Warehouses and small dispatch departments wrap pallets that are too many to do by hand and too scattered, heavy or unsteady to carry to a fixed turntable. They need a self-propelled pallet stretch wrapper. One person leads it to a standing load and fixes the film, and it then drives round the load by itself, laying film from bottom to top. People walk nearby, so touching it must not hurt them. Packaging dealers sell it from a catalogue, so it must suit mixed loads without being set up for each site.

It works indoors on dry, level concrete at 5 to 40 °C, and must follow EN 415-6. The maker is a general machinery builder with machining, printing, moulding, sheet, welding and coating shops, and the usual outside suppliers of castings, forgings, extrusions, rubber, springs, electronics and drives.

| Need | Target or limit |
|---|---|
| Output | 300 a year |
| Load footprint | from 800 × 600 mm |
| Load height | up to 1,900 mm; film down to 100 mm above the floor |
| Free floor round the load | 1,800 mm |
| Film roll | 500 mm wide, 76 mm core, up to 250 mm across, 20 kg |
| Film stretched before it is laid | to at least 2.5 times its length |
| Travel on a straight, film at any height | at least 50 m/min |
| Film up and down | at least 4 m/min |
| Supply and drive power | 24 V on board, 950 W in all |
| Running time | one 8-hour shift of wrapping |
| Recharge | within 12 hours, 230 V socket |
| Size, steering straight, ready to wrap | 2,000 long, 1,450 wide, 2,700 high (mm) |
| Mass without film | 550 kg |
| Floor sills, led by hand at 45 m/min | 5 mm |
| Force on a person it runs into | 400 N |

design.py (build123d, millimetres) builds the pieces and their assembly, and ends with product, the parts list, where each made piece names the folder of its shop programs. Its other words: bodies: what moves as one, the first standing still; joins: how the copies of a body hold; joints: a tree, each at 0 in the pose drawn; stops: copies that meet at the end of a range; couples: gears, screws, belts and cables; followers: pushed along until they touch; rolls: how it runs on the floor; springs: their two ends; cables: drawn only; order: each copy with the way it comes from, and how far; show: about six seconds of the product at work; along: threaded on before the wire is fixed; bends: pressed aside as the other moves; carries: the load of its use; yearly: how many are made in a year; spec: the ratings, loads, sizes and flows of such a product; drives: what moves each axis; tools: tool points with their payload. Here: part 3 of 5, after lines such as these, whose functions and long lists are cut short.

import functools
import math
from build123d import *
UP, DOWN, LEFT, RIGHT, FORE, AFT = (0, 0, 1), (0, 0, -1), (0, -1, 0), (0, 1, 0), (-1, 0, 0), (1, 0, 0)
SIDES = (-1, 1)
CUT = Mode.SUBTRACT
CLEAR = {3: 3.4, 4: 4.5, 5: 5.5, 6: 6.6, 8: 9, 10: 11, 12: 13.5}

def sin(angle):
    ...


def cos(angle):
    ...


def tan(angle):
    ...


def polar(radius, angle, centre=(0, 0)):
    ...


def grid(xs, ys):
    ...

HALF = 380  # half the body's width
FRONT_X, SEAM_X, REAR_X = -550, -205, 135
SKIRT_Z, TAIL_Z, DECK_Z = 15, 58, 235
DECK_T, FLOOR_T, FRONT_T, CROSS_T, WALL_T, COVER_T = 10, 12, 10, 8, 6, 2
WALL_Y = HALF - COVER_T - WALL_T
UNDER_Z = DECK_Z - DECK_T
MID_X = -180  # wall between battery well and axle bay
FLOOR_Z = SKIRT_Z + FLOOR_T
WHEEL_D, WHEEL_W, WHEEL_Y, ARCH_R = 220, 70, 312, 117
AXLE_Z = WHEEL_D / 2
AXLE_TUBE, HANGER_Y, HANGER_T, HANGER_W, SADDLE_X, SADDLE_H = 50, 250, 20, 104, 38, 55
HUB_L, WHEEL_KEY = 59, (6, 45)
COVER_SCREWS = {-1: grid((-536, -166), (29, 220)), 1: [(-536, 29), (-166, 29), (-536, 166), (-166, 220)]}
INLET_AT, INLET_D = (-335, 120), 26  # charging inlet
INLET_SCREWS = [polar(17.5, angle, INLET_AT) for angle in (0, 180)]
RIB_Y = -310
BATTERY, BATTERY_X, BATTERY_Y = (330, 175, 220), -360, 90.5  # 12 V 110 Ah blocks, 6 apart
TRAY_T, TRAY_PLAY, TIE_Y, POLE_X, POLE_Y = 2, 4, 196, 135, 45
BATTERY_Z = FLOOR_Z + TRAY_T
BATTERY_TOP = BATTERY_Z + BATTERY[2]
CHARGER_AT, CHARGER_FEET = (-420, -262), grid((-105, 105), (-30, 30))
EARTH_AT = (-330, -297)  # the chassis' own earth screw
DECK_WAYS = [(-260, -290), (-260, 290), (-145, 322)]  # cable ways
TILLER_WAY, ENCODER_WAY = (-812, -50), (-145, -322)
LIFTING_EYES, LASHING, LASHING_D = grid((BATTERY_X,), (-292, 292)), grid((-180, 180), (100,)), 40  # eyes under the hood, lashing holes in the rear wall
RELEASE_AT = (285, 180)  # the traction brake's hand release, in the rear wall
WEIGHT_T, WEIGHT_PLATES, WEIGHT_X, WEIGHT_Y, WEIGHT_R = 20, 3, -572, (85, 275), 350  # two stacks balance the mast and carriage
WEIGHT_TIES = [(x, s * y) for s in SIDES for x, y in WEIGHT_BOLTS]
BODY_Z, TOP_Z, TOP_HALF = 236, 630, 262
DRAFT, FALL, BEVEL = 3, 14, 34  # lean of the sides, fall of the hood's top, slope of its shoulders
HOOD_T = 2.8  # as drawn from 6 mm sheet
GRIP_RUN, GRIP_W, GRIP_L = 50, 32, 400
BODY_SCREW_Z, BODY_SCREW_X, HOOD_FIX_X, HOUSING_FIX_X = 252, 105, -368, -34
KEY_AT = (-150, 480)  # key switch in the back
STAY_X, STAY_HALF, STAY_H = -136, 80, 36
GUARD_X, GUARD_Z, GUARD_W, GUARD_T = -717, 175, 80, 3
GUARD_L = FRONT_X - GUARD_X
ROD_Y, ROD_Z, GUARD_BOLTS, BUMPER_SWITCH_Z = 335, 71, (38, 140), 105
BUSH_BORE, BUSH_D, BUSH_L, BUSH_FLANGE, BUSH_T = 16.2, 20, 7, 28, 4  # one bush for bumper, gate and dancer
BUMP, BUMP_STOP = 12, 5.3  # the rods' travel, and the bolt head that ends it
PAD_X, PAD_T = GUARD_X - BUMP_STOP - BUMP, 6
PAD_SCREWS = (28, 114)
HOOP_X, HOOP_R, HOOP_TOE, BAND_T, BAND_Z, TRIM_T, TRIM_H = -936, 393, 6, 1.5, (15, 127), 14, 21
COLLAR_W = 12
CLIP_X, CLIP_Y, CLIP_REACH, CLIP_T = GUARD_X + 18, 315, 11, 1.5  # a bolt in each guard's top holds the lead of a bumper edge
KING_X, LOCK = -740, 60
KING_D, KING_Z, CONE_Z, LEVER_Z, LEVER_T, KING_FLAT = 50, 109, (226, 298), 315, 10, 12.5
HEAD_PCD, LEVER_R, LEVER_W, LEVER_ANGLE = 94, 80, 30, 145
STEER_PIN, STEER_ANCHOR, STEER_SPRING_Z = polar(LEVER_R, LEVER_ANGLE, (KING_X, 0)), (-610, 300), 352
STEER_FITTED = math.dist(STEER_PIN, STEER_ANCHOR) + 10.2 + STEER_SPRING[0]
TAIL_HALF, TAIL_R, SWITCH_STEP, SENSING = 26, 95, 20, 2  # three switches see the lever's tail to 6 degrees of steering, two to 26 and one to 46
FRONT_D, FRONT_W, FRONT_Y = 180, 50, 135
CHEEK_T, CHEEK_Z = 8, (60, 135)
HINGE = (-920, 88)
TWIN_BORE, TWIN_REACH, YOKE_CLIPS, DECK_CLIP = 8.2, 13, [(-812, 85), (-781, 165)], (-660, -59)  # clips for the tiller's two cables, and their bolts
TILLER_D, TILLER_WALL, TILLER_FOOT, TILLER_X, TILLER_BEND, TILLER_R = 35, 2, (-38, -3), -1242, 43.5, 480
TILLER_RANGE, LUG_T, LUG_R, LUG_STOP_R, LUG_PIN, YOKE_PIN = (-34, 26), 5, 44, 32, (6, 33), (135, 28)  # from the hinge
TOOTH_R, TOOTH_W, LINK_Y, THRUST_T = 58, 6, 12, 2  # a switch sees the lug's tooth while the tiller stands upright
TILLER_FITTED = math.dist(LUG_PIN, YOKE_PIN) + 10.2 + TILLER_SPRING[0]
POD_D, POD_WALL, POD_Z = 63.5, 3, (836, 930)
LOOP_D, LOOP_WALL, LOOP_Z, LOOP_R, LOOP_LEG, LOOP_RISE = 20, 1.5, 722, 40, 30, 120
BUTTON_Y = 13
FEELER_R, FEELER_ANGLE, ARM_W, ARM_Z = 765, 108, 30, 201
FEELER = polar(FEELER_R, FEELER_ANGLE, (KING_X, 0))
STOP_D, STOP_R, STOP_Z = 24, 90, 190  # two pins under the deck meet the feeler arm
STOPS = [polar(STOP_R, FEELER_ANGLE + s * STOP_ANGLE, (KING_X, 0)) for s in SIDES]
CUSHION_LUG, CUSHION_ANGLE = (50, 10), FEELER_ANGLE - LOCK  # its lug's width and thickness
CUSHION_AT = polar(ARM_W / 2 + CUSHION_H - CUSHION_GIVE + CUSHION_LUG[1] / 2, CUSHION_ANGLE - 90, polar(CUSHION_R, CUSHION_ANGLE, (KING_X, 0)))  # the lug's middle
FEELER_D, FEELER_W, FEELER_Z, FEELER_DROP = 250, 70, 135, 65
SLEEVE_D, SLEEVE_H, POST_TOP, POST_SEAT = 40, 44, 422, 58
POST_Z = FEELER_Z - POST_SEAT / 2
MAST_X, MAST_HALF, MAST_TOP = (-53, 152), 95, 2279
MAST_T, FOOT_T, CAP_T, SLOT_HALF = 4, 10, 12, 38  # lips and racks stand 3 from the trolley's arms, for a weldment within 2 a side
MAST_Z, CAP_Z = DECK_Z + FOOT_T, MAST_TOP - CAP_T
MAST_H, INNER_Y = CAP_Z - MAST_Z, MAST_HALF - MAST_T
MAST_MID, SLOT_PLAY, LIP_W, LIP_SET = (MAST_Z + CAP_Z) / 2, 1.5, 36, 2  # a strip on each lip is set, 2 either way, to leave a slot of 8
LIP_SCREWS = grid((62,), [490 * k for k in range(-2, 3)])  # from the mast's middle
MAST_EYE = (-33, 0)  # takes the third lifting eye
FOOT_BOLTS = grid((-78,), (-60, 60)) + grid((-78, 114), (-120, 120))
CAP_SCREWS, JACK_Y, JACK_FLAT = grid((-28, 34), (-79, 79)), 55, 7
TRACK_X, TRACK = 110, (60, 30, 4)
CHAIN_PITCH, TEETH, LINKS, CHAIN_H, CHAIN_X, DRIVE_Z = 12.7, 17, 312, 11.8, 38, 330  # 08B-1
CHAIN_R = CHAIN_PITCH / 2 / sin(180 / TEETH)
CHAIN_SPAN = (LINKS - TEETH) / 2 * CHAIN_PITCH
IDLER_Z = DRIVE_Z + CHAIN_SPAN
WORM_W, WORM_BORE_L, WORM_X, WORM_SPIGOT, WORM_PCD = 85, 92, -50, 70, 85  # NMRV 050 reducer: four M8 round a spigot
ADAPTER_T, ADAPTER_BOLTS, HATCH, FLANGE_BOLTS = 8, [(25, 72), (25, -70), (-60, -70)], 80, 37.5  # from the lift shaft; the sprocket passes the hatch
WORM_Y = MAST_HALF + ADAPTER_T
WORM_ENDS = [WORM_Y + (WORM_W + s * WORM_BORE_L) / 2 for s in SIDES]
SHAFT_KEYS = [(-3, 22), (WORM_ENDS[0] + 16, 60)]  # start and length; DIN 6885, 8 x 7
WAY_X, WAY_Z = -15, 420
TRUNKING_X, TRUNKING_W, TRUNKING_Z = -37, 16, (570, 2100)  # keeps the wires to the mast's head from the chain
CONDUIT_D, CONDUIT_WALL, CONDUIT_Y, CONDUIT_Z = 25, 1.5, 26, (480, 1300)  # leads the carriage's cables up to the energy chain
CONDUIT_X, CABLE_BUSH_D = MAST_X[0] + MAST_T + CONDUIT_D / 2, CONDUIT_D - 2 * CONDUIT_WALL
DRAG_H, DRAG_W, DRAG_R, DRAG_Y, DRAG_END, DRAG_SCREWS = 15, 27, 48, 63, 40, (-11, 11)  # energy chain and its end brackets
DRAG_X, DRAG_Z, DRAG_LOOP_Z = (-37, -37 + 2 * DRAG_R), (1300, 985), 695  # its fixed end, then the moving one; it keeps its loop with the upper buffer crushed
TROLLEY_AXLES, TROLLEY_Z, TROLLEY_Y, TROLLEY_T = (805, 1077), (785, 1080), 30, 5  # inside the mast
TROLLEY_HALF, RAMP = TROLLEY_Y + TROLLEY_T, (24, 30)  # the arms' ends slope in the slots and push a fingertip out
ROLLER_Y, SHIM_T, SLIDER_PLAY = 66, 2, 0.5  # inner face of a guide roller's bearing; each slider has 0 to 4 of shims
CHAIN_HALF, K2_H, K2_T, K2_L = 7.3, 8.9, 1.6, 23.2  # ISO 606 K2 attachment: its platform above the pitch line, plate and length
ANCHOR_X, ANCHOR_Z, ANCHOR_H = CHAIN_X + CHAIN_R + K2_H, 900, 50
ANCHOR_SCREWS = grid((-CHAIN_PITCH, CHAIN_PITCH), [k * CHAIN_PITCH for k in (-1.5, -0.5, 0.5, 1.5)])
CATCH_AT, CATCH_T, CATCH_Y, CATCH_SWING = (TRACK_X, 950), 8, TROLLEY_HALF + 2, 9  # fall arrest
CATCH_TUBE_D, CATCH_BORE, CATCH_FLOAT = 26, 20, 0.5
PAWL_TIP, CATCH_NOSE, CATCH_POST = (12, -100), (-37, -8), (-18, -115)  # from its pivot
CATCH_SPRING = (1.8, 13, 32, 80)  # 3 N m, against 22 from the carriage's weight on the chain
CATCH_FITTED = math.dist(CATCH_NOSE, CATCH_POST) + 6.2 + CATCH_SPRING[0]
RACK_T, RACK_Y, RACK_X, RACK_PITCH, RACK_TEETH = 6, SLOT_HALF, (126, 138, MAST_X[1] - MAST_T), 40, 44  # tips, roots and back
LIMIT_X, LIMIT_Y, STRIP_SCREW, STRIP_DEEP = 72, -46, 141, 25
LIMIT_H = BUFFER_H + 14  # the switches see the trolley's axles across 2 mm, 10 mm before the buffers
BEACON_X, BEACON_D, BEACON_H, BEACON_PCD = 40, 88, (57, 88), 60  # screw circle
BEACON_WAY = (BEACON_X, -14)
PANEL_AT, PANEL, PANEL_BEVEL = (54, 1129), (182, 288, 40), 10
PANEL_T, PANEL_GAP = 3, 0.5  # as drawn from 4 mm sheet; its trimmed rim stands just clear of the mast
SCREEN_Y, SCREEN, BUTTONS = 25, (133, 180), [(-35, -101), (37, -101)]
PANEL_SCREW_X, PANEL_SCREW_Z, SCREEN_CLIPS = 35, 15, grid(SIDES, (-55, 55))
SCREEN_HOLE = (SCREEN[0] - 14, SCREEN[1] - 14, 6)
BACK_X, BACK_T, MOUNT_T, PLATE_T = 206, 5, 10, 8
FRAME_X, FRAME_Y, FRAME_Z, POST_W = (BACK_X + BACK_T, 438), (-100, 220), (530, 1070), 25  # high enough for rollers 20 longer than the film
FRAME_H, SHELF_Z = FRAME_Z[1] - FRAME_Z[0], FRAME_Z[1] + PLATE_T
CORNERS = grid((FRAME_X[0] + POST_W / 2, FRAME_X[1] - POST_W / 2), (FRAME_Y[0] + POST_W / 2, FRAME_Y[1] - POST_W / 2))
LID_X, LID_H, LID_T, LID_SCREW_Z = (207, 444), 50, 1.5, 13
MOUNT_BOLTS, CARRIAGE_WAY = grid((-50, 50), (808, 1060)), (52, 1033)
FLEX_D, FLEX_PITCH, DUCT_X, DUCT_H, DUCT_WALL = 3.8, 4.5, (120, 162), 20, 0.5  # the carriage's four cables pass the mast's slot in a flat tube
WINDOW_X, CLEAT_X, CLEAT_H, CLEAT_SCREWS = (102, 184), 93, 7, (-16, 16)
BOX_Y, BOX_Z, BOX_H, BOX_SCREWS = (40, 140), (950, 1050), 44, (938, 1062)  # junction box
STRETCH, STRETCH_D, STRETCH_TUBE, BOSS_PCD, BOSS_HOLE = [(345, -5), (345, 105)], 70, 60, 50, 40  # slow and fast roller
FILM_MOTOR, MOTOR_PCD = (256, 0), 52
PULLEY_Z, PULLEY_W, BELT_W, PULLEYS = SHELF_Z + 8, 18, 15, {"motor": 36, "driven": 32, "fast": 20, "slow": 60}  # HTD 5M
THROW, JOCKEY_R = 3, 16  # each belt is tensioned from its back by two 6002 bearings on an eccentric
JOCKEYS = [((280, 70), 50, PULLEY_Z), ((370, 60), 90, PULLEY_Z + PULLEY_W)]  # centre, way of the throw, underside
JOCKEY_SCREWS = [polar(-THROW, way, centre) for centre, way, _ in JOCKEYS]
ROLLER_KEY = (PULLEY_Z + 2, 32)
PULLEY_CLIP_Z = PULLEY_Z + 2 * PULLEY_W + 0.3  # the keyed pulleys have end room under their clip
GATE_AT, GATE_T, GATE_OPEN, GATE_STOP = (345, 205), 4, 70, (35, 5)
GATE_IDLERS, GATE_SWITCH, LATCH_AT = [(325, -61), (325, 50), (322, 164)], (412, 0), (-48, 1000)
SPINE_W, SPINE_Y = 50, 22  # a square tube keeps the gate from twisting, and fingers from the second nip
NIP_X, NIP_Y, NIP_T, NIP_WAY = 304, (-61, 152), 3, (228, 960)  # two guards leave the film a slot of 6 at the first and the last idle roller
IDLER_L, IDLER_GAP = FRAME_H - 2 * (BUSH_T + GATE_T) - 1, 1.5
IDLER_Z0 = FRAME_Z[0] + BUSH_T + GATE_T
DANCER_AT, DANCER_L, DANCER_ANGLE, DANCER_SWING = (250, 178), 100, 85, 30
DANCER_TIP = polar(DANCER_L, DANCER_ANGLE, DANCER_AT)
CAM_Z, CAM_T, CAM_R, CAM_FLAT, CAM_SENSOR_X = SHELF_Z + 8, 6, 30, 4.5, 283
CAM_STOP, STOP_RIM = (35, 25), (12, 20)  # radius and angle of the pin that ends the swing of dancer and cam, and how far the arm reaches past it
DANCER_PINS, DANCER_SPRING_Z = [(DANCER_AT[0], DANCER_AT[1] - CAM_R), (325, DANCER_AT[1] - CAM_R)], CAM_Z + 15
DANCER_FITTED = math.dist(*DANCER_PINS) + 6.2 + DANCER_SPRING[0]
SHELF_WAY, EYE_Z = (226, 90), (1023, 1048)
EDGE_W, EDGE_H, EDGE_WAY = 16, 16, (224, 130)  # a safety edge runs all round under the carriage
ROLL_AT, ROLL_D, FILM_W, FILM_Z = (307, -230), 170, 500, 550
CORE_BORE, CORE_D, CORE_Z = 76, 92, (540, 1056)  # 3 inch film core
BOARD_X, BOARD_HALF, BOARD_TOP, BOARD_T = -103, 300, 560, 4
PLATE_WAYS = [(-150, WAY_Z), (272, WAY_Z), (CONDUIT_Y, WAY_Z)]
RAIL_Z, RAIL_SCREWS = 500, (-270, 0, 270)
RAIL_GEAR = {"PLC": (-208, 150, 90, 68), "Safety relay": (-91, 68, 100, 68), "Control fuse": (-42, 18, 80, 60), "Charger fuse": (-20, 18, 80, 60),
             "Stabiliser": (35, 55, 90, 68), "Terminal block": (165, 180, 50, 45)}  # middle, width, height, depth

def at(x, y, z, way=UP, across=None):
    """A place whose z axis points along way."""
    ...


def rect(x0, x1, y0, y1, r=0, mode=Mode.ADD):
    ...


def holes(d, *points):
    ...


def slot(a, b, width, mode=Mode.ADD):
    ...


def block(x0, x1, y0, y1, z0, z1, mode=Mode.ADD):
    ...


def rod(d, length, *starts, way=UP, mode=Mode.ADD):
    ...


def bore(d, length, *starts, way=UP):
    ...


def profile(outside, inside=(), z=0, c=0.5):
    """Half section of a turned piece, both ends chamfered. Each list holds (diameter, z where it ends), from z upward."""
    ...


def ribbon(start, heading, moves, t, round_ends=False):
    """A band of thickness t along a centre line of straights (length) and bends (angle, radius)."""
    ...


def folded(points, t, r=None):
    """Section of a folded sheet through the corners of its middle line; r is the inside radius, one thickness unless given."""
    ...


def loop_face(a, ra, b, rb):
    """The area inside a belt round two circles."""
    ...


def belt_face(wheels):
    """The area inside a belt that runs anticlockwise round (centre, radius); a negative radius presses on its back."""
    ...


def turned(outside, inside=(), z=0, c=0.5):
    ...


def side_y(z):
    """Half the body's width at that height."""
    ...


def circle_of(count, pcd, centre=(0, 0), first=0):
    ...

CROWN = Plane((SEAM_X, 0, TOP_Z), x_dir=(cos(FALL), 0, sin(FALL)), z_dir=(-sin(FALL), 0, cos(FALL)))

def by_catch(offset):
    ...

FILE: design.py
def make_chain():
    wrap, runs = [k * 360 / TEETH for k in range(TEETH // 2 + 1)], [(j + 0.5) * CHAIN_PITCH for j in range((LINKS - TEETH) // 2)]
    rollers = [*(polar(CHAIN_R, 180 + a) for a in wrap), *(polar(CHAIN_R, a, (0, CHAIN_SPAN)) for a in wrap), *((CHAIN_R, y) for y in runs), *((-CHAIN_R, CHAIN_SPAN - y) for y in runs)]
    with BuildPart() as chain:
        for z in (-CHAIN_HALF, 3.9):
            with BuildSketch(Plane.XY.offset(z)):
                for s, mode in ((1, Mode.ADD), (-1, CUT)):
                    add(loop_face((0, 0), CHAIN_R + s * CHAIN_H / 2, (0, CHAIN_SPAN), CHAIN_R + s * CHAIN_H / 2), mode=mode)
            extrude(amount=CHAIN_HALF - 3.9)
        rod(8.51, 7.8, *((x, y, -3.9) for x, y in rollers))
    return chain.part


def make_chain_lug():
    """One bent plate of an attachment link, its platform on x = 0."""
    y = CHAIN_HALF + K2_T / 2
    with BuildPart() as lug:
        extrude(folded([(-K2_H - CHAIN_H / 2, y), (-K2_T / 2, y), (-K2_T / 2, 18.5)], K2_T, 0.3), K2_L / 2, both=True)
        bore(CLEAR[4], K2_T, *((0, CHAIN_PITCH, s * CHAIN_PITCH / 2) for s in SIDES), way=FORE)
    return lug.part


def make_lift_gearmotor():
    """NMRV 050 worm reducer with its motor upright and a flat brake on top; the output runs along y from the mounting face."""
    y = WORM_W / 2
    with BuildPart() as unit:
        block(-84, 60, 0, WORM_W, -60, 60)
        fillet(unit.edges().filter_by(Axis.Y), 10)
        for d, length, z in ((66, 140, -60), (100, 12, 80), (90, 140, 92), (84, 22, 232)):
            rod(d, length, (WORM_X, y, z))
        rod(WORM_SPIGOT, WORM_W + 5, (0, -2.5, 0), way=RIGHT)
        bore(40.2, WORM_W + 5, (0, -2.5, 0), way=RIGHT)
        bore(8, 10, *((x, 0, z) for x, z in circle_of(4, WORM_PCD, first=45)), way=RIGHT)
    return unit.part


def make_worm_output():
    with BuildPart() as sleeve:
        revolve(profile([(40, WORM_BORE_L)], [(25, WORM_BORE_L)]), Axis.Z)
        block(-4, 4, 0, 15.8, 0, WORM_BORE_L, CUT)
    return sleeve.part


def make_flange_housing():
    with BuildPart() as housing:
        for s in SIDES:
            extrude(loop_face((0, 0), 30, (0, s * FLANGE_BOLTS), 11), 8, dir=UP)
        rod(54, 17)
        bore(36.2, 17)
        bore(40.2, 8, (0, 0, 5))
        bore(CLEAR[8], 8, *((0, s * FLANGE_BOLTS, 0) for s in SIDES))
    return housing.part


def make_flange_insert():
    with BuildPart() as insert:
        revolve(profile([(36, 5.1), (40, 12.9), (36, 27)], [(25, 27)], z=1), Axis.Z)
        bore(5, 20, (0, 0, 22), way=RIGHT)
    return insert.part


def make_beacon_base():
    with BuildPart() as base:
        revolve(profile([(BEACON_D, 6), (BEACON_D - 3, BEACON_H[0] - 8), (BEACON_D, BEACON_H[0]), (BEACON_D - 6.9, BEACON_H[0] + 8)], c=1), Axis.Z)
        bore(CLEAR[5], 4, *((x, y, 0) for x, y in circle_of(3, BEACON_PCD, first=60)))
        bore(11, BEACON_H[0] + 4, *((x, y, 4) for x, y in circle_of(3, BEACON_PCD, first=60)))  # its screws lie under the dome
        bore(16, 8, (0, BEACON_WAY[1], 0))
    return base.part


def make_beacon_dome():
    with BuildPart() as dome:
        for inset, mode in ((0, Mode.ADD), (2.5, CUT)):
            r, high, round_ = BEACON_D / 2 - 1 - inset, BEACON_H[1] - inset, 34 - inset
            with BuildSketch(Plane.XZ):
                with BuildLine():
                    Polyline((r - round_, high), (0, high), (0, 0), (r, 0), (r, high - round_))
                    RadiusArc((r, high - round_), (r - round_, high), -round_)
                make_face()
            revolve(axis=Axis.Z, mode=mode)
    return dome.part


def make_touchscreen():
    w, h = SCREEN
    with BuildPart() as screen:
        with BuildSketch():
            RectangleRounded(w, h, 4)
        extrude(amount=5)
        with BuildSketch():
            RectangleRounded(SCREEN_HOLE[0] - 0.4, SCREEN_HOLE[1] - 0.4, SCREEN_HOLE[2])
        extrude(amount=-26)
        block(-43, 43, -72, 72, 3, 5, CUT)
        for s, y in SCREEN_CLIPS:
            block(s * (w / 2 - 10.2), s * w / 2, y - 5, y + 5, -17, -13, CUT)
    return screen.part


def make_screen_clip():
    """Hooks into the screen's side and bears on the back of the panel."""
    with BuildPart() as clip:
        block(0, 8, -8, 8, -14, -6)
        block(-3, 0, -5.02, 5.02, -14, -10)
        rod(4, 20, (4, 0, -20))
    return clip.part


def make_display():
    with BuildPart() as display:
        block(-43, 43, -72, 72, 0, 1.5)
    return display.part


def push_button(head, high, barrel=22, deep=30):
    """The panel's face is z = 0; a head over the bezel's size is a mushroom."""
    bezel = barrel + (7 if barrel > 20 else 3)
    with BuildPart() as button:
        revolve(profile([(barrel - 2, -18), (barrel, 0), (bezel, 3), (barrel - 3, high - 10 if head > bezel else 3.5), (head, high)], z=-deep, c=0), Axis.Z)
        fillet(button.faces().sort_by(Axis.Z)[-1].edges(), 6 if head > bezel else 1)
    return button.part


def make_key_switch():
    with BuildPart() as switch:
        add(push_button(22, 8))
        block(-1, 1, -10, 10, 8, 26)
    return switch.part


def make_film_gearmotor():
    with BuildPart() as unit:
        revolve(profile([(76, -70), (72, 0), (32, 3)], z=-220, c=1), Axis.Z)
        bore(12.1, 30, (0, 0, 3), way=DOWN)
        bore(5, 12, *((x, y, 0) for x, y in circle_of(4, MOTOR_PCD, first=45)), way=DOWN)
    return unit.part


def make_film_output():
    low = PULLEY_Z - FRAME_Z[1]
    with BuildPart() as shaft:
        revolve(profile([(12, low + 2 * PULLEY_W)], z=-26.9), Axis.Z)
        block(-6, 6, 5, 6, low, low + 2 * PULLEY_W, CUT)
    return shaft.part


def pulley_radius(name):
    return PULLEYS[name] * 5 / math.tau - 0.57


def pulley(name, hub=0):
    """HTD 5M, flanged; hub: 1 above the teeth with a set screw, -1 below."""
    r = pulley_radius(name)
    with BuildPart() as part:
        with BuildSketch():
            Circle(r)
            holes(3.1, *circle_of(PULLEYS[name], 2 * r - 1.4))
        extrude(amount=PULLEY_W)
        rod(2 * r + 5, 1, (0, 0, 0), (0, 0, PULLEY_W - 1))
        if hub:
            rod(28, PULLEY_W, (0, 0, hub * PULLEY_W))
        bore(12, 3 * PULLEY_W, (0, 0, -PULLEY_W))
        if hub > 0:
            bore(5, 15, (0, 0, 1.5 * PULLEY_W), way=RIGHT)
        else:
            block(-2, 2, 0, 7.8, -PULLEY_W, PULLEY_W, CUT)
    return part.part


def belt(a, first, b, second, jockey):
    with BuildPart() as part:
        for more, mode in ((2, Mode.ADD), (0, CUT)):
            extrude(belt_face([(a, pulley_radius(first) + more), (b, pulley_radius(second) + more), (jockey[0], more - 2 - JOCKEY_R)]), BELT_W, dir=UP, mode=mode)
    return part.part


LATCH_REACH = POST_W + 0.7


def make_latch_barrel():
    return turned([(19, 0), (27, 4)], [(12.1, 4)], z=-18)


def make_latch_wing():
    with BuildPart() as wing:
        revolve(profile([(12, -18.1), (12, 4.1), (22, 9)], z=-LATCH_REACH, c=0), Axis.Z)
        extrude(Pos(0, 0, 6) * ribbon((0, -40), 90, [80], 9, round_ends=True), 8, dir=UP)
        block(-4, 4, -4, 4, -LATCH_REACH - 3.8, -LATCH_REACH)
        bore(5, 12, (0, 0, -LATCH_REACH - 3.8))
    return wing.part


def make_latch_tongue():
    """It opens upward, so that its weight keeps it shut."""
    with BuildPart() as tongue:
        with BuildSketch():
            slot((0, 0), (-30, 0), 26)
            rect(-4.1, 4.1, -4.1, 4.1, mode=CUT)
        extrude(amount=GATE_T)
    return tongue.part


def make_photocell():
    with BuildPart() as eye:
        block(-10, 10, -6, EYE_Z[1] - EYE_Z[0] + 6, 0, 12)
        rod(11, 13, (0, (EYE_Z[1] - EYE_Z[0]) / 2, 0))
        bore(CLEAR[3], 12, *((0, z - EYE_Z[0], 0) for z in EYE_Z))
    return eye.part


def cased(width, height, depth, lugs=7):
    """A cased unit with a fixing lug above and below."""
    with BuildPart() as unit:
        block(-width / 2, width / 2, -height / 2, height / 2, 0, depth)
        chamfer(unit.faces().sort_by(Axis.Z)[-1].edges(), 3)
        block(-12, 12, -height / 2 - lugs - 6, height / 2 + lugs + 6, 0, 3)
        bore(CLEAR[4], 3, *((0, s * (height / 2 + lugs), 0) for s in SIDES))
    return unit.part


def make_din_rail():
    """EN 60715, 35 x 7.5."""
    with BuildPart() as rail:
        extrude(Plane.YZ * folded([(-17.5, 7), (-13, 7), (-13, 0.5), (13, 0.5), (13, 7), (17.5, 7)], 1, 0.5), BOARD_HALF - 15, both=True)
        bore(CLEAR[4], 1, *((y, 0, 0) for y in RAIL_SCREWS))
    return rail.part


def rail_unit(name):
    _, width, height, depth = RAIL_GEAR[name]
    with BuildPart() as unit:
        block(-width / 2, width / 2, -height / 2, height / 2, 4.5, depth - 18)
        block(-width / 2, width / 2, -height / 2 + 14, height / 2 - 14, 4.5, depth)
        block(-width / 2, width / 2, -17.5, 17.5, 4.5, 7.5, CUT)
    return unit.part


# ================================================================ where each copy stands
def across(s):
    return (0, s, 0)


def spring_between(a, b, fitted, pins):
    """Hooked round two pins that run along `pins`."""
    way = (Vector(b) - Vector(a)).normalized()
    return Location(Plane((Vector(a) + Vector(b) - way * fitted) / 2, x_dir=Vector(pins).cross(way), z_dir=way))


def from_hinge(offset, y=0):
    return HINGE[0] + offset[0], y, HINGE[1] + offset[1]


def from_catch(offset, y=0):
    x, z = by_catch(offset)
    return x, y, z


def body_screws(x0, t):
    y = side_y(BODY_SCREW_Z) - t / cos(DRAFT) + t * cos(DRAFT)
    return [at(x0 + e * BODY_SCREW_X, s * y, BODY_SCREW_Z + t * sin(DRAFT), (0, s * cos(DRAFT), sin(DRAFT))) for s in SIDES for e in SIDES]


def on_plate(y, z, lift=0):
    return at(BOARD_X - lift, y, z, FORE, LEFT)


def on_panel(x, z, lift=0):
    return at(PANEL_AT[0] + x, -MAST_HALF - PANEL[2] - lift, PANEL_AT[1] + z, LEFT)


REAR_HUBS = [at(0, s * WHEEL_Y, AXLE_Z, across(s)) for s in SIDES]
FRONT_HUBS = [at(KING_X, s * FRONT_Y, FRONT_D / 2, across(s)) for s in SIDES]
KING_BEARINGS = [at(KING_X, 0, CONE_Z[0]), at(KING_X, 0, LEVER_Z, DOWN)]
ROLLER_HUBS = [at(TRACK_X, s * ROLLER_Y, z, across(s)) for z in TROLLEY_AXLES for s in SIDES]
LIFT_AXIS, IDLER_AXIS = at(CHAIN_X, 0, DRIVE_Z, RIGHT), at(CHAIN_X, 0, IDLER_Z, RIGHT)
SHAFT_ENDS = [*(hub * Pos(0, 0, HUB_L) for hub in REAR_HUBS), LIFT_AXIS * Pos(0, 0, WORM_ENDS[1])]
LIMIT_Z = (MAST_Z + LIMIT_H, CAP_Z - LIMIT_H)
BOSSES = [at(*c, z, way) for z, way in ((FRAME_Z[0] - PLATE_T, DOWN), (SHELF_Z, UP)) for c in STRETCH]
IDLERS = [*GATE_IDLERS, DANCER_TIP]
IDLER_TOP = IDLER_Z0 + IDLER_L
LATCH = at(FRAME_X[1], *LATCH_AT, AFT)
SENSOR_Z = CAM_Z + CAM_T / 2 + 1
COLLAR_X = GUARD_X + GUARD_T + BUSH_T
POD_TURN = Pos(TILLER_X, 0, 0) * Rot(0, 0, 180)
BOX_MID = (sum(BOX_Y) / 2, sum(BOX_Z) / 2)
STEER_ENDS = [(*p, STEER_SPRING_Z) for p in (STEER_ANCHOR, STEER_PIN)]
DANCER_ENDS = [(*p, DANCER_SPRING_Z) for p in DANCER_PINS[::-1]]
CATCH_ENDS = [from_catch(p, -CATCH_Y - CATCH_T - 0.3 - CATCH_SPRING[1] / 2) for p in (CATCH_POST, CATCH_NOSE)]
DRAG_ENDS = [at(DRAG_X[0], INNER_Y, DRAG_Z[0], RIGHT), at(DRAG_X[1], TROLLEY_HALF, DRAG_Z[1], LEFT)]
PANEL_ENDS = [on_panel(0, 0, -PANEL[2]) * Rot(0, 0, turn) for turn in (0, 180)]

TILLER_SWITCH = from_hinge((TOOTH_R, 0), TILLER_D / 2 + LUG_T + SENSING)
STEERING_SWITCHES = [Pos(KING_X, 0, LEVER_Z + LEVER_T / 2) * Rot(0, 0, k * SWITCH_STEP) * at(TAIL_R + SENSING, 0, 0, AFT) for k in (1, 0, -1)]  # z runs from the face to the lead
TWIN_CLIPS = [*(at(x, -KING_D / 2, z, RIGHT, way) for (x, z), way in zip(YOKE_CLIPS, (DOWN, AFT))), at(*DECK_CLIP, DECK_Z, UP, LEFT)]
CUSHION = at(*CUSHION_AT, ARM_Z, (*polar(1, CUSHION_ANGLE + 90), 0), (*polar(-1, CUSHION_ANGLE), 0))  # z runs toward the arm
CLEAT = at(CLEAT_X, TROLLEY_HALF, CARRIAGE_WAY[1], RIGHT)
LIPS = [at(MAST_X[1], 0, MAST_MID, AFT, across(s)) for s in SIDES]
CLIP_Z = GUARD_Z - GUARD_T

AT = {
    # chassis
    "Deck": [Pos(0, 0, UNDER_Z)],
    "Left wall": [at(0, -WALL_Y, 0, LEFT)],
    "Right wall": [at(0, WALL_Y + WALL_T, 0, LEFT)],
    "Front wall": [at(FRONT_X, 0, 0, AFT)],
    "Mid wall": [at(MID_X, 0, 0, AFT)],
    "Rear wall": [at(REAR_X - CROSS_T, 0, 0, AFT)],
    "Floor": [Pos(0, 0, SKIRT_Z)],
    "Nose rib": [at(FRONT_X, RIB_Y, UNDER_Z, LEFT)],
    "Axle hanger": [at(0, s * HANGER_Y, AXLE_Z, LEFT) for s in SIDES],
    "Saddle cap": [at(0, s * HANGER_Y, AXLE_Z, LEFT) for s in SIDES],
    "Saddle bolt": [at(x, y, AXLE_Z - SADDLE_H, DOWN) for x, y in grid((-SADDLE_X, SADDLE_X), (-HANGER_Y, HANGER_Y))],
    "Body bracket": [Pos(x, s * (side_y(DECK_Z) - t / cos(DRAFT)), DECK_Z) * Rot(0, 0, 90 - 90 * s) for x, t in ((HOOD_FIX_X, HOOD_T), (HOUSING_FIX_X, COVER_T)) for s in SIDES],
    "Counterweight": [at(0, 0, DECK_Z + (k + (s < 0)) * WEIGHT_T, (0, 0, s)) for s in SIDES for k in range(WEIGHT_PLATES)],
    "Weight bolt": [Pos(*p, DECK_Z + WEIGHT_PLATES * WEIGHT_T) for p in WEIGHT_TIES],
    "Lifting eye": [Pos(*p, DECK_Z) for p in LIFTING_EYES],
    "Eye nut": [at(*p, UNDER_Z, DOWN) for p in LIFTING_EYES],
    "Left cover": [at(0, COVER_T - HALF, 0, LEFT)],
    "Right cover": [at(0, HALF, 0, LEFT)],
    "Cover screw": [at(x, s * HALF, z, across(s)) for s in SIDES for x, z in COVER_SCREWS[s]],
    "Inlet": [at(INLET_AT[0], -HALF, INLET_AT[1], LEFT)],
    "Inlet screw": [at(x, -HALF - 3, z, LEFT) for x, z in INLET_SCREWS],
    "Inlet nut": [at(x, COVER_T - HALF, z, RIGHT) for x, z in INLET_SCREWS],
    "Earth lug": [Pos(*EARTH_AT, DECK_Z)],
    "Earth screw": [Pos(*EARTH_AT, DECK_Z + 1)],
    "Charger": [Pos(*CHARGER_AT, FLOOR_Z)],
    "Charger screw": [Pos(CHARGER_AT[0] + x, CHARGER_AT[1] + y, FLOOR_Z + 3) for x, y in CHARGER_FEET],
    "Battery tray": [Pos(BATTERY_X, 0, FLOOR_Z)],
    "Battery liner": [Pos(BATTERY_X, 0, BATTERY_Z)],
    "Battery": [Pos(BATTERY_X, s * BATTERY_Y, BATTERY_Z) * Rot(0, 0, 90 - 90 * s) for s in SIDES],
    "Battery clamp": [Pos(BATTERY_X, 0, BATTERY_TOP)],
    "Tie rod": [Pos(BATTERY_X, s * TIE_Y, SKIRT_Z + 250) for s in SIDES],
    "Tie nut": [Pos(BATTERY_X, s * TIE_Y, BATTERY_TOP + 3) for s in SIDES],
    "Grommet": [*(Pos(*p, DECK_Z) for p in (*DECK_WAYS, TILLER_WAY)), at(WAY_X, -MAST_HALF, WAY_Z, LEFT), at(MAST_X[0], CONDUIT_Y, WAY_Z, FORE), *(on_plate(*p) for p in PLATE_WAYS), Pos(*ENCODER_WAY, DECK_Z)],
    "Eyelet": [*(at(FRONT_X - GUARD_T, s * ROD_Y, BUMPER_SWITCH_Z, FORE) for s in SIDES), at(*BEACON_WAY, CAP_Z, DOWN), at(*SHELF_WAY, FRAME_Z[1], DOWN), Pos(*EDGE_WAY, FRAME_Z[0]),
               at(NIP_WAY[0], NIP_Y[1] + NIP_T / 2, NIP_WAY[1], RIGHT)],
    "Cable bush": [*(at(CONDUIT_X, CONDUIT_Y, z, way) for z, way in zip(CONDUIT_Z, (DOWN, UP))), at(BACK_X - MOUNT_T, *CARRIAGE_WAY, FORE)],
    # traction
    "Transaxle": [Pos(0, 0, AXLE_Z)],
    "Release handle": [at(REAR_X, *RELEASE_AT, AFT)],
    "Half shaft": REAR_HUBS,
    "Wheel key": [hub * Pos(0, 0, WHEEL_KEY[0]) for hub in REAR_HUBS],
    "Drive wheel": REAR_HUBS,
    "Wheel hub": REAR_HUBS,
    "Hub washer": SHAFT_ENDS,
    "Lock washer": [end * Pos(0, 0, 3) for end in SHAFT_ENDS],
    "Hub bolt": [end * Pos(0, 0, 5.5) for end in SHAFT_ENDS],
    # hood and rear housing
    "Hood": [Pos()],
    "Hood grip": [CROWN.location * Pos(-GRIP_RUN, 0, 0)],
    "Hood screw": body_screws(HOOD_FIX_X, HOOD_T),
    "Housing": [Pos()],
    "Left back": [Pos()],
    "Right back": [Pos()],
    "Housing screw": body_screws(HOUSING_FIX_X, COVER_T),
    "Mast stay": [Pos(MAST_X[0], 0, TOP_Z)],
    "Stay screw": [at(MAST_X[0] - 3, s * 55, TOP_Z + STAY_H - 14, FORE) for s in SIDES],
    "Stay top screw": [Pos(STAY_X + 28, 0, TOP_Z + 3)],
    "Key switch": [at(REAR_X, *KEY_AT, AFT)],
    # bumper
    "Guard": [Pos(GUARD_X + GUARD_L / 2, s * HALF, SKIRT_Z) * Rot(0, 0, 90 + 90 * s) for s in SIDES],
    "Guard bolt": [at(FRONT_X - GUARD_T, y, z, FORE) for y, z in grid((-ROD_Y, ROD_Y), GUARD_BOLTS)],
    "Stop bolt": [at(GUARD_X, s * ROD_Y, GUARD_BOLTS[0], FORE) for s in SIDES],
    "Stop nut": [at(GUARD_X + GUARD_T, s * ROD_Y, GUARD_BOLTS[0], AFT) for s in SIDES],
    "Lead clip": [at(CLIP_X, s * CLIP_Y, CLIP_Z, DOWN) for s in SIDES],
    "Lead bolt": [Pos(CLIP_X, s * CLIP_Y, GUARD_Z) for s in SIDES],
    "Lead nut": [at(CLIP_X, s * CLIP_Y, CLIP_Z - CLIP_T, DOWN) for s in SIDES],
    "Bush": [*(at(x, s * ROD_Y, ROD_Z, way) for s in SIDES for x, way in ((GUARD_X + GUARD_T, FORE), (FRONT_X - GUARD_T, AFT))),
             at(*GATE_AT, IDLER_Z0 - GATE_T), at(*GATE_AT, IDLER_TOP + GATE_T, DOWN), at(*DANCER_AT, FRAME_Z[0], DOWN), at(*DANCER_AT, FRAME_Z[1])],
    "Bumper band": [Pos(HOOP_X, 0, BAND_Z[0])],
    "Edge trim": [at(HOOP_X, 0, BAND_Z[0] - 3), at(HOOP_X, 0, BAND_Z[1] + 3, DOWN)],
    "Bumper pad": [at(PAD_X, -ROD_Y, ROD_Z, FORE, LEFT), at(PAD_X - PAD_T, ROD_Y, ROD_Z, AFT)],
    "Pad screw": [at(PAD_X - PAD_T - BAND_T, y, z, FORE) for y, z in grid((-ROD_Y - 12, ROD_Y + 12), PAD_SCREWS)],
    "Bumper rod": [at(PAD_X - PAD_T + 2, s * ROD_Y, ROD_Z, AFT) for s in SIDES],
    "Collar": [at(COLLAR_X, s * ROD_Y, ROD_Z, AFT, DOWN if s < 0 else UP) for s in SIDES],
    "Collar screw": [at(COLLAR_X + COLLAR_W / 2, s * (ROD_Y - 16), ROD_Z, across(-s)) for s in SIDES],
    "Bumper spring": [at(COLLAR_X + COLLAR_W, s * ROD_Y, ROD_Z, AFT) for s in SIDES],
    "Bumper switch": [at(PAD_X + BUMP + 1, s * ROD_Y, BUMPER_SWITCH_Z, FORE) for s in SIDES],
    "Switch nut": [*(at(GUARD_X + GUARD_T, s * ROD_Y, BUMPER_SWITCH_Z, AFT) for s in SIDES), *(at(LIMIT_X, LIMIT_Y, z, FORE) for z in LIMIT_Z),
                   Pos(*GATE_SWITCH, SHELF_Z), at(CAM_SENSOR_X + 17, DANCER_AT[1], SENSOR_Z, AFT),
                   at(*from_hinge((TOOTH_R, 0), KING_D / 2 + CHEEK_T), RIGHT), *(face * Pos(0, 0, 17) for face in STEERING_SWITCHES)],
    # steering and feeler
    "Steering head": [Pos(KING_X, 0, DECK_Z) * Rot(0, 0, -135)],
    "Head screw": [Pos(*p, DECK_Z + 10) for p in circle_of(4, HEAD_PCD, (KING_X, 0))],
    "Grease nipple": [at(*polar(36, -45, (KING_X, 0)), DECK_Z + 36, (cos(-45), sin(-45), 0))],
    "King cone": KING_BEARINGS,
    "King cup": KING_BEARINGS,
    "Kingpin": [Pos(KING_X, 0, 0) * Rot(0, 0, LEVER_ANGLE - 90)],
    "Steering lever": [Pos(KING_X, 0, LEVER_Z) * Rot(0, 0, LEVER_ANGLE)],
    "King nut": [Pos(KING_X, 0, LEVER_Z + LEVER_T)],
    "Steering lug": [face * Pos(0, DECK_Z - face.position.Z, 12) for face in STEERING_SWITCHES],
    "Steering switch": [face * Rot(0, 180, 0) for face in STEERING_SWITCHES],
    "Steering stop": [Pos(*p, STOP_Z) for p in STOPS],
    "Buffer lug": [CUSHION * Pos(0, 0, -CUSHION_LUG[1] / 2)],
    "Steering buffer": [CUSHION * Pos(0, 0, CUSHION_LUG[1] / 2)],
    "Spring post": [Pos(*STEER_ANCHOR, UNDER_Z)],
    "Spring bolt": [Pos(*p, LEVER_Z + 60) for p in (STEER_ANCHOR, STEER_PIN)],
    "Spring nut": [Pos(*p, LEVER_Z + LEVER_T) for p in (STEER_ANCHOR, STEER_PIN)],
    "Steering spring": [spring_between(*STEER_ENDS, STEER_FITTED, UP)],
    "Yoke cheek": [at(KING_X, y, FRONT_D / 2, LEFT) for y in (-KING_D / 2, KING_D / 2 + CHEEK_T)],
    "Yoke bridge": [Pos(HINGE[0] + 25, 0, CHEEK_Z[1])],
    "Twin clip": TWIN_CLIPS,
    "Twin bolt": [*(clip * at(0, 0, -CHEEK_T, DOWN) for clip in TWIN_CLIPS[:2]), TWIN_CLIPS[2] * Pos(0, 0, CLIP_T)],
    "Twin nut": [*(clip * Pos(0, 0, CLIP_T) for clip in TWIN_CLIPS[:2]), TWIN_CLIPS[2] * at(0, 0, -DECK_T, DOWN)],
    "Front axle": [at(KING_X, 0, FRONT_D / 2, RIGHT)],
    "Front wheel": FRONT_HUBS,
    "Front inner": [hub * Pos(0, 0, z) for hub in FRONT_HUBS for z in (-22, 10)],
    "Front spacer": [hub * Pos(0, 0, -10) for hub in FRONT_HUBS],
    "End washer": [*(hub * Pos(0, 0, 22) for hub in FRONT_HUBS), at(*FEELER, POST_Z, DOWN)],
    "End screw": [*(hub * Pos(0, 0, 25) for hub in FRONT_HUBS), at(*FEELER, POST_Z - 3, DOWN)],
    "Feeler arm": [Pos(KING_X, 0, ARM_Z) * Rot(0, 0, FEELER_ANGLE)],
    "Feeler sleeve": [Pos(*FEELER, ARM_Z) * Rot(0, 0, 90)],
    "Feeler post": [Pos(*FEELER, POST_Z) * Rot(0, 0, 90)],
    "Post cap": [Pos(*FEELER, POST_TOP)],
    "Clamp knob": [at(FEELER[0] - 8, FEELER[1], ARM_Z, FORE)],
    "Feeler rim": [Pos(*FEELER, FEELER_Z)],
    "Feeler tyre": [Pos(*FEELER, FEELER_Z)],
    "Feeler inner": [Pos(*FEELER, z) for z in (POST_Z, POST_Z + POST_SEAT - 12)],
    "Feeler spacer": [Pos(*FEELER, POST_Z + 12)],
    # tiller
    "Tiller tube": [Pos(*from_hinge(TILLER_FOOT))],
    "Tube bung": [at(*from_hinge(TILLER_FOOT), (sin(TILLER_BEND), 0, -cos(TILLER_BEND)), RIGHT)],
    "Tiller loop": [at(TILLER_X, -TILLER_D / 2, LOOP_Z, FORE, LEFT), at(TILLER_X, TILLER_D / 2, LOOP_Z, AFT)],
    "Tiller lug": [at(*from_hinge((0, 0), y), LEFT) for y in (-TILLER_D / 2, TILLER_D / 2 + LUG_T)],
    "Tiller link": [at(*from_hinge((0, 0), y), LEFT) for y in (-LINK_Y, LINK_Y + LUG_T)],
    "Tiller boss": [at(*from_hinge((0, 0), KING_D / 2), LEFT)],
    "Tiller switch": [at(*TILLER_SWITCH, LEFT)],
    "Tiller pin": [at(*from_hinge(LUG_PIN, TILLER_D / 2 + LUG_T), LEFT)],
    "Tiller spring": [spring_between(from_hinge(YOKE_PIN), from_hinge(LUG_PIN), TILLER_FITTED, RIGHT)],
    "Hinge washer": [at(*from_hinge((0, 0), s * KING_D / 2), across(-s)) for s in SIDES],
    "Hinge bolt": [at(*from_hinge((0, 0), -KING_D / 2 - CHEEK_T), LEFT)],
    "Hinge nut": [at(*from_hinge((0, 0), KING_D / 2 + CHEEK_T), RIGHT)],
    "Cross bolt": [at(*from_hinge(p, KING_D / 2 + CHEEK_T), RIGHT) for p in ((LUG_STOP_R, 0), YOKE_PIN)],
    "Cross nut": [at(*from_hinge(p, -KING_D / 2 - CHEEK_T), LEFT) for p in ((LUG_STOP_R, 0), YOKE_PIN)],
    "Pod floor": [Pos(TILLER_X, 0, POD_Z[0] - 4)],
    "Pod": [POD_TURN * Pos(0, 0, POD_Z[0])],
    "Pod cap": [POD_TURN * Pos(0, 0, POD_Z[1])],
    "Pod screw": [at(TILLER_X + POD_D / 2, 0, POD_Z[1] - 6, AFT)],
    "Tiller button": [Pos(TILLER_X, s * BUTTON_Y, POD_Z[1] + 5) for s in SIDES],
    # mast and lift
    "Mast foot": [Pos(0, 0, DECK_Z)],
    "Left mast": [Pos()],
    "Right mast": [Pos()],
    "Track": [Pos(TRACK_X, s * INNER_Y, MAST_Z) * Rot(0, 0, 90 + 90 * s) for s in SIDES],
    "Rack": [at(0, y, MAST_Z, LEFT) for y in (-RACK_Y, RACK_Y + RACK_T)],
    "Cap lug": [at(0, -INNER_Y, CAP_Z - FOOT_T), at(0, INNER_Y, CAP_Z, DOWN)],
    "Mast nut": [*(at(CHAIN_X, -INNER_Y, DRIVE_Z + s * FLANGE_BOLTS, RIGHT) for s in SIDES), *(at(CHAIN_X + x, INNER_Y, DRIVE_Z + z, LEFT) for x, z in ADAPTER_BOLTS)],
    "Sheet nut": [at(STRIP_SCREW, 0, MAST_Z + COVER_T), at(STRIP_SCREW, 0, CAP_Z - COVER_T, DOWN), at(STAY_X + 28, 0, TOP_Z - COVER_T, DOWN)],
    "Trunking": [Pos(TRUNKING_X, TRUNKING_W / 2 - INNER_Y, TRUNKING_Z[0])],
    "Conduit": [Pos(CONDUIT_X, CONDUIT_Y, CONDUIT_Z[0])],
    "Drag end": DRAG_ENDS,
    "Drag screw": [end * Pos(0, y, t) for end, t in zip(DRAG_ENDS, (MAST_T, TROLLEY_T)) for y in DRAG_SCREWS],
    "Foot bolt": [Pos(*p, MAST_Z) for p in FOOT_BOLTS],
    "Mast cap": [Pos(0, 0, CAP_Z)],
    "Weld nut": [at(*MAST_EYE, CAP_Z, DOWN)],
    "Hole plug": [Pos(*MAST_EYE, MAST_TOP)],
    "Cap screw": [Pos(*p, MAST_TOP) for p in CAP_SCREWS],
    "Slot cover": [Pos(MAST_X[1], 0, MAST_Z)],
    "Strip foot screw": [at(STRIP_SCREW, 0, DECK_Z, DOWN)],
    "Strip top screw": [Pos(STRIP_SCREW, 0, MAST_TOP)],
    "Lip strip": LIPS,
    "Lip screw": [lip * Pos(*p, COVER_T) for lip in LIPS for p in LIP_SCREWS],
    "Buffer": [at(TRACK_X, 0, MAST_Z), at(TRACK_X, 0, CAP_Z, DOWN)],
    "Limit bracket": [at(LIMIT_X, LIMIT_Y, MAST_Z, AFT), at(LIMIT_X, LIMIT_Y, CAP_Z, AFT, LEFT)],
    "Limit switch": [at(TRACK_X - 12, LIMIT_Y, z, AFT) for z in LIMIT_Z],
    "Worm adapter": [at(CHAIN_X, WORM_Y, DRIVE_Z, LEFT)],
    "Adapter bolt": [at(CHAIN_X + x, WORM_Y, DRIVE_Z + z, RIGHT) for x, z in ADAPTER_BOLTS],
    "Lift gearmotor": [Pos(CHAIN_X, WORM_Y, DRIVE_Z)],
    "Worm output": [LIFT_AXIS * Pos(0, 0, WORM_ENDS[0])],
    "Worm bolt": [at(x, MAST_HALF, z, LEFT) for x, z in circle_of(4, WORM_PCD, (CHAIN_X, DRIVE_Z), 45)],
    "Lift shaft": [LIFT_AXIS],
    "Sprocket key": [LIFT_AXIS * Pos(0, 0, SHAFT_KEYS[0][0])],
    "Worm key": [LIFT_AXIS * Pos(0, 0, SHAFT_KEYS[1][0])],
    "Drive sprocket": [LIFT_AXIS],
    "Sprocket screw": [Pos(CHAIN_X, 16, DRIVE_Z + 12.5 + 12)],
    "Flange housing": [at(CHAIN_X, -MAST_HALF, DRIVE_Z, LEFT)],
    "Flange insert": [at(CHAIN_X, -MAST_HALF, DRIVE_Z, LEFT)],
    "Insert screw": [Pos(CHAIN_X, -MAST_HALF - 22, DRIVE_Z + 12.5 + 6)],
    "Flange screw": [at(CHAIN_X, -MAST_HALF - 8, DRIVE_Z + s * FLANGE_BOLTS, LEFT) for s in SIDES],
    "Idler axle": [IDLER_AXIS],
    "Idler spacer": [IDLER_AXIS * Pos(0, 0, 8 - JACK_Y)],
    "Idler sprocket": [IDLER_AXIS * Rot(0, 0, 180)],
    "Sprocket inner": [IDLER_AXIS * Pos(0, 0, -6)],
    "Jack screw": [at(CHAIN_X, s * JACK_Y, IDLER_Z - JACK_FLAT, DOWN) for s in SIDES],
    "Jack nut": [Pos(CHAIN_X, s * JACK_Y, MAST_TOP) for s in SIDES],
    "Chain": [at(CHAIN_X, 0, DRIVE_Z, LEFT)],
    "Beacon base": [Pos(BEACON_X, 0, MAST_TOP)],
    "Beacon dome": [Pos(BEACON_X, 0, MAST_TOP + BEACON_H[0])],
    "Beacon screw": [Pos(*p, MAST_TOP + 4) for p in circle_of(3, BEACON_PCD, (BEACON_X, 0), 60)],
    "Panel housing": [on_panel(0, 0, -PANEL[2])],
    "Panel bracket": [end * Pos(0, PANEL[1] / 2 - PANEL_T, 0) for end in PANEL_ENDS],
    "Panel screw": [end * at(s * PANEL_SCREW_X, PANEL[1] / 2 - PANEL_SCREW_Z * tan(DRAFT), PANEL_SCREW_Z, (0, cos(DRAFT), sin(DRAFT))) for end in PANEL_ENDS for s in SIDES],
    "Touchscreen": [on_panel(0, SCREEN_Y)],
    "Screen clip": [on_panel(s * (SCREEN[0] / 2 - 7.2), SCREEN_Y + z, -PANEL_T) * Rot(0, 0, 90 - 90 * s) for s, z in SCREEN_CLIPS],
    "Display": [on_panel(0, SCREEN_Y, 3)],
    "Start button": [on_panel(*BUTTONS[0])],
    "Stop button": [on_panel(*BUTTONS[1])],
    "Button nut": [*(on_panel(*p, -PANEL_T - 6) for p in BUTTONS), at(REAR_X - COVER_T - 6, *KEY_AT, AFT)],
    # trolley
    "Trolley arm": [at(0, y, 0, LEFT) for y in (-TROLLEY_Y, TROLLEY_HALF)],
    "Trolley axle": [at(TRACK_X, 0, z, RIGHT) for z in TROLLEY_AXLES],
    "Mount plate": [at(BACK_X - MOUNT_T, 0, 0, AFT)],
    "Cable duct": [at(DUCT_X[0], TROLLEY_Y + TROLLEY_T / 2, CARRIAGE_WAY[1], AFT)],
    "Cable cleat": [CLEAT],
    "Cleat screw": [CLEAT * Pos(0, y, CLEAT_H) for y in CLEAT_SCREWS],
    "Chain anchor": [at(ANCHOR_X, 0, ANCHOR_Z, AFT)],
    "Catch cheek": [at(*from_catch((0, 0), y), LEFT) for y in (-CATCH_Y, CATCH_Y + CATCH_T)],
    "Catch tube": [at(*from_catch((0, 0), CATCH_Y - CATCH_FLOAT), LEFT)],
    "Catch sleeve": [at(*from_catch((0, 0), CATCH_Y), LEFT)],
    "Catch bolt": [at(*from_catch((0, 0), -CATCH_Y - CATCH_T), LEFT)],
    "Catch nut": [at(*from_catch((0, 0), CATCH_Y + CATCH_T), RIGHT)],
    "Catch spring": [spring_between(*CATCH_ENDS, CATCH_FITTED, RIGHT)],
    "Catch post": [at(*from_catch(p, -y - 25), LEFT) for p, y in ((CATCH_POST, TROLLEY_Y), (CATCH_NOSE, CATCH_Y - 5.5))],
    "Chain lug": [at(ANCHOR_X, 0, ANCHOR_Z + s * CHAIN_PITCH, way) for s in SIDES for way in (UP, DOWN)],
    "Anchor screw": [at(ANCHOR_X - K2_T, y, ANCHOR_Z + z, FORE) for y, z in ANCHOR_SCREWS],
    "Guide roller": ROLLER_HUBS,
    "Roller inner": ROLLER_HUBS,
    "Slider shim": [hub * Pos(0, 0, 10) for hub in ROLLER_HUBS],
    "Slider": [hub * Pos(0, 0, 10 + SHIM_T) for hub in ROLLER_HUBS],
    "Slider screw": [hub * Pos(0, 0, 13.5 + SHIM_T) for hub in ROLLER_HUBS],
    # film carriage
    "Bottom plate": [Pos(0, 0, FRAME_Z[0] - PLATE_T)],
    "Top plate": [Pos(0, 0, FRAME_Z[1])],
    "Back plate": [at(BACK_X, 0, 0, AFT)],
    "Frame post": [Pos(*CORNERS[k], FRAME_Z[0]) for k in (0, 2)],
    "Eye post": [Pos(*CORNERS[1], FRAME_Z[0])],
    "Hinge post": [Pos(*GATE_AT, FRAME_Z[0])],
    "Post screw": [*(Pos(*p, SHELF_Z + 2) for p in CORNERS[:3]), Pos(*GATE_AT, SHELF_Z), at(*GATE_AT, FRAME_Z[0] - PLATE_T, DOWN)],
    "Clip screw": [Pos(*CORNERS[3], SHELF_Z + 2)],
    "Mount bolt": [at(FRAME_X[0], y, z, AFT) for y, z in MOUNT_BOLTS],
    "Nip guard": [at(0, y + NIP_T / 2, FRAME_Z[0], LEFT) for y in NIP_Y],
    "Spindle": [Pos(*ROLL_AT, FRAME_Z[0] - PLATE_T)],
    "Brake washer": [Pos(*ROLL_AT, FRAME_Z[0])],
    "Core plug": [at(*ROLL_AT, CORE_Z[0]), at(*ROLL_AT, CORE_Z[1], DOWN)],
    "Film core": [Pos(*ROLL_AT, CORE_Z[0])],
    "Film": [Pos(*ROLL_AT, FILM_Z)],
    "Bearing boss": BOSSES,
    "Boss screw": [boss * Pos(*p, 4) for boss in BOSSES for p in circle_of(3, BOSS_PCD, first=60)],
    "Stretch inner": [boss * Pos(0, 0, -PLATE_T) for boss in BOSSES],
    "Stretch shaft": [Pos(*c, 0) for c in STRETCH],
    "Stretch tube": [Pos(*c, FRAME_Z[0] + 4) for c in STRETCH],
    "Stretch disc": [Pos(*c, z) for c in STRETCH for z in (FRAME_Z[0] + 14, FRAME_Z[1] - 19)],
    "Stretch sleeve": [Pos(*c, FRAME_Z[0] + 6) for c in STRETCH],
    "Roller key": [Pos(*c, ROLLER_KEY[0]) for c in STRETCH],
    "Pulley clip": [Pos(*c, PULLEY_CLIP_Z) for c in STRETCH],
    "Slow pulley": [Pos(*STRETCH[0], PULLEY_Z + PULLEY_W)],
    "Fast pulley": [Pos(*STRETCH[1], PULLEY_Z + PULLEY_W)],
    "Driven pulley": [Pos(*STRETCH[1], PULLEY_Z)],
    "Motor pulley": [Pos(*FILM_MOTOR, PULLEY_Z) * Rot(0, 0, 180)],
    "Pulley screw": [at(FILM_MOTOR[0], FILM_MOTOR[1] - 13, PULLEY_Z + 1.5 * PULLEY_W, LEFT)],
    **{name: [Pos(0, 0, z + (PULLEY_W - BELT_W) / 2)] for name, (_, _, z) in zip(("Motor belt", "Stretch belt"), JOCKEYS)},
    **{f"{name} eccentric": [Pos(*centre, SHELF_Z) * Rot(0, 0, way)] for name, (centre, way, _) in zip(("Low", "High"), JOCKEYS)},
    **{f"{name} jockey screw": [Pos(*p, z + PULLEY_W)] for name, p, (_, _, z) in zip(("Low", "High"), JOCKEY_SCREWS, JOCKEYS)},
    "Jockey inner": [Pos(*centre, z + lift) for centre, _, z in JOCKEYS for lift in (0, PULLEY_W / 2)],
    "Film gearmotor": [Pos(*FILM_MOTOR, FRAME_Z[1])],
    "Film output": [Pos(*FILM_MOTOR, FRAME_Z[1]) * Rot(0, 0, 180)],
    "Motor screw": [Pos(*p, SHELF_Z) for p in circle_of(4, MOTOR_PCD, FILM_MOTOR, 45)],
    "Gate": [Pos(*GATE_AT, IDLER_Z0 - GATE_T)],
    "Gate spine": [Pos(FRAME_X[1] - GATE_T - SPINE_W / 2, SPINE_Y, IDLER_Z0 + 10)],
    "Gate guard": [at(0, GATE_IDLERS[-1][1] + NIP_T / 2, IDLER_Z0, LEFT)],
    "Gate stop": [Pos(*polar(*GATE_STOP, GATE_AT), FRAME_Z[0] - PLATE_T)],
    "Gate switch": [at(*GATE_SWITCH, IDLER_TOP + GATE_T + 2, DOWN)],
    "Latch barrel": [LATCH],
    "Latch wing": [LATCH],
    "Latch nut": [LATCH * Pos(0, 0, -GATE_T - 5)],
    "Latch tongue": [LATCH * Pos(0, 0, -LATCH_REACH - GATE_T)],
    "Latch screw": [at(FRAME_X[1] - LATCH_REACH - GATE_T - 1.2, *LATCH_AT, FORE)],
    "Idler tube": [Pos(*p, IDLER_Z0 + IDLER_GAP) for p in IDLERS],
    "Idler rod": [Pos(*p, IDLER_Z0) for p in IDLERS],
    "Idler inner": [Pos(*p, z) for p in IDLERS for z in (IDLER_Z0 + IDLER_GAP, IDLER_TOP - IDLER_GAP - 8)],
    "Idler screw": [at(*p, z, way) for p in IDLERS for z, way in ((IDLER_Z0 - GATE_T, DOWN), (IDLER_TOP + GATE_T, UP))],
    "Dancer shaft": [Pos(*DANCER_AT, 0)],
    "Dancer arm": [Pos(*DANCER_AT, z) * Rot(0, 0, DANCER_ANGLE) for z in (IDLER_Z0 - GATE_T, IDLER_TOP)],
    "Dancer cam": [Pos(*DANCER_AT, CAM_Z)],
    "Cam washer": [Pos(*DANCER_AT, CAM_Z + CAM_T), at(FRAME_X[1] - LATCH_REACH - GATE_T, *LATCH_AT, FORE)],
    "Cam screw": [Pos(*DANCER_AT, CAM_Z + CAM_T + 1.2)],
    "Cam stop": [at(*polar(*CAM_STOP, DANCER_AT), SHELF_Z, DOWN)],
    "Cam pin": [Pos(*DANCER_PINS[0], CAM_Z + 20)],
    "Anchor pin": [Pos(*DANCER_PINS[1], FRAME_Z[1] + 35)],
    "Pin nut": [*(Pos(*p, z) for p, z in zip(DANCER_PINS, (CAM_Z + CAM_T, SHELF_Z))), at(*from_catch(CATCH_POST, -TROLLEY_HALF), LEFT), at(*from_catch(CATCH_NOSE, -CATCH_Y), RIGHT)],
    "Dancer spring": [spring_between(*DANCER_ENDS, DANCER_FITTED, UP)],
    "Sensor lug": [at(CAM_SENSOR_X + 12, DANCER_AT[1], SHELF_Z, AFT)],
    "Dancer sensor": [at(CAM_SENSOR_X, DANCER_AT[1], SENSOR_Z, FORE)],

    "Photocell": [at(CORNERS[1][0], FRAME_Y[1], EYE_Z[0], RIGHT, FORE)],
    "Eye screw": [at(CORNERS[1][0], FRAME_Y[1] + 12, z, RIGHT) for z in EYE_Z],
    "Junction box": [at(FRAME_X[0], *BOX_MID, AFT)],
    "Box screw": [at(FRAME_X[0] + 3, BOX_MID[0], z, AFT) for z in BOX_SCREWS],
    "Lid clip": [Pos(x, y, SHELF_Z) * Rot(0, 0, 0 if y > 0 else 180) for x, y in CORNERS],
    "Clip nut": [at(x, y + math.copysign(POST_W / 2 - 2, y), SHELF_Z + LID_SCREW_Z, LEFT if y > 0 else RIGHT) for x, y in CORNERS],
    "Safety edge": [Pos(0, 0, FRAME_Z[0] - PLATE_T)],
    "Lid": [Pos(sum(LID_X) / 2, sum(FRAME_Y) / 2, SHELF_Z)],
    "Lid screw": [at(x, y + math.copysign(POST_W / 2 + LID_T, y), SHELF_Z + LID_SCREW_Z, RIGHT if y > 0 else LEFT) for x, y in CORNERS],
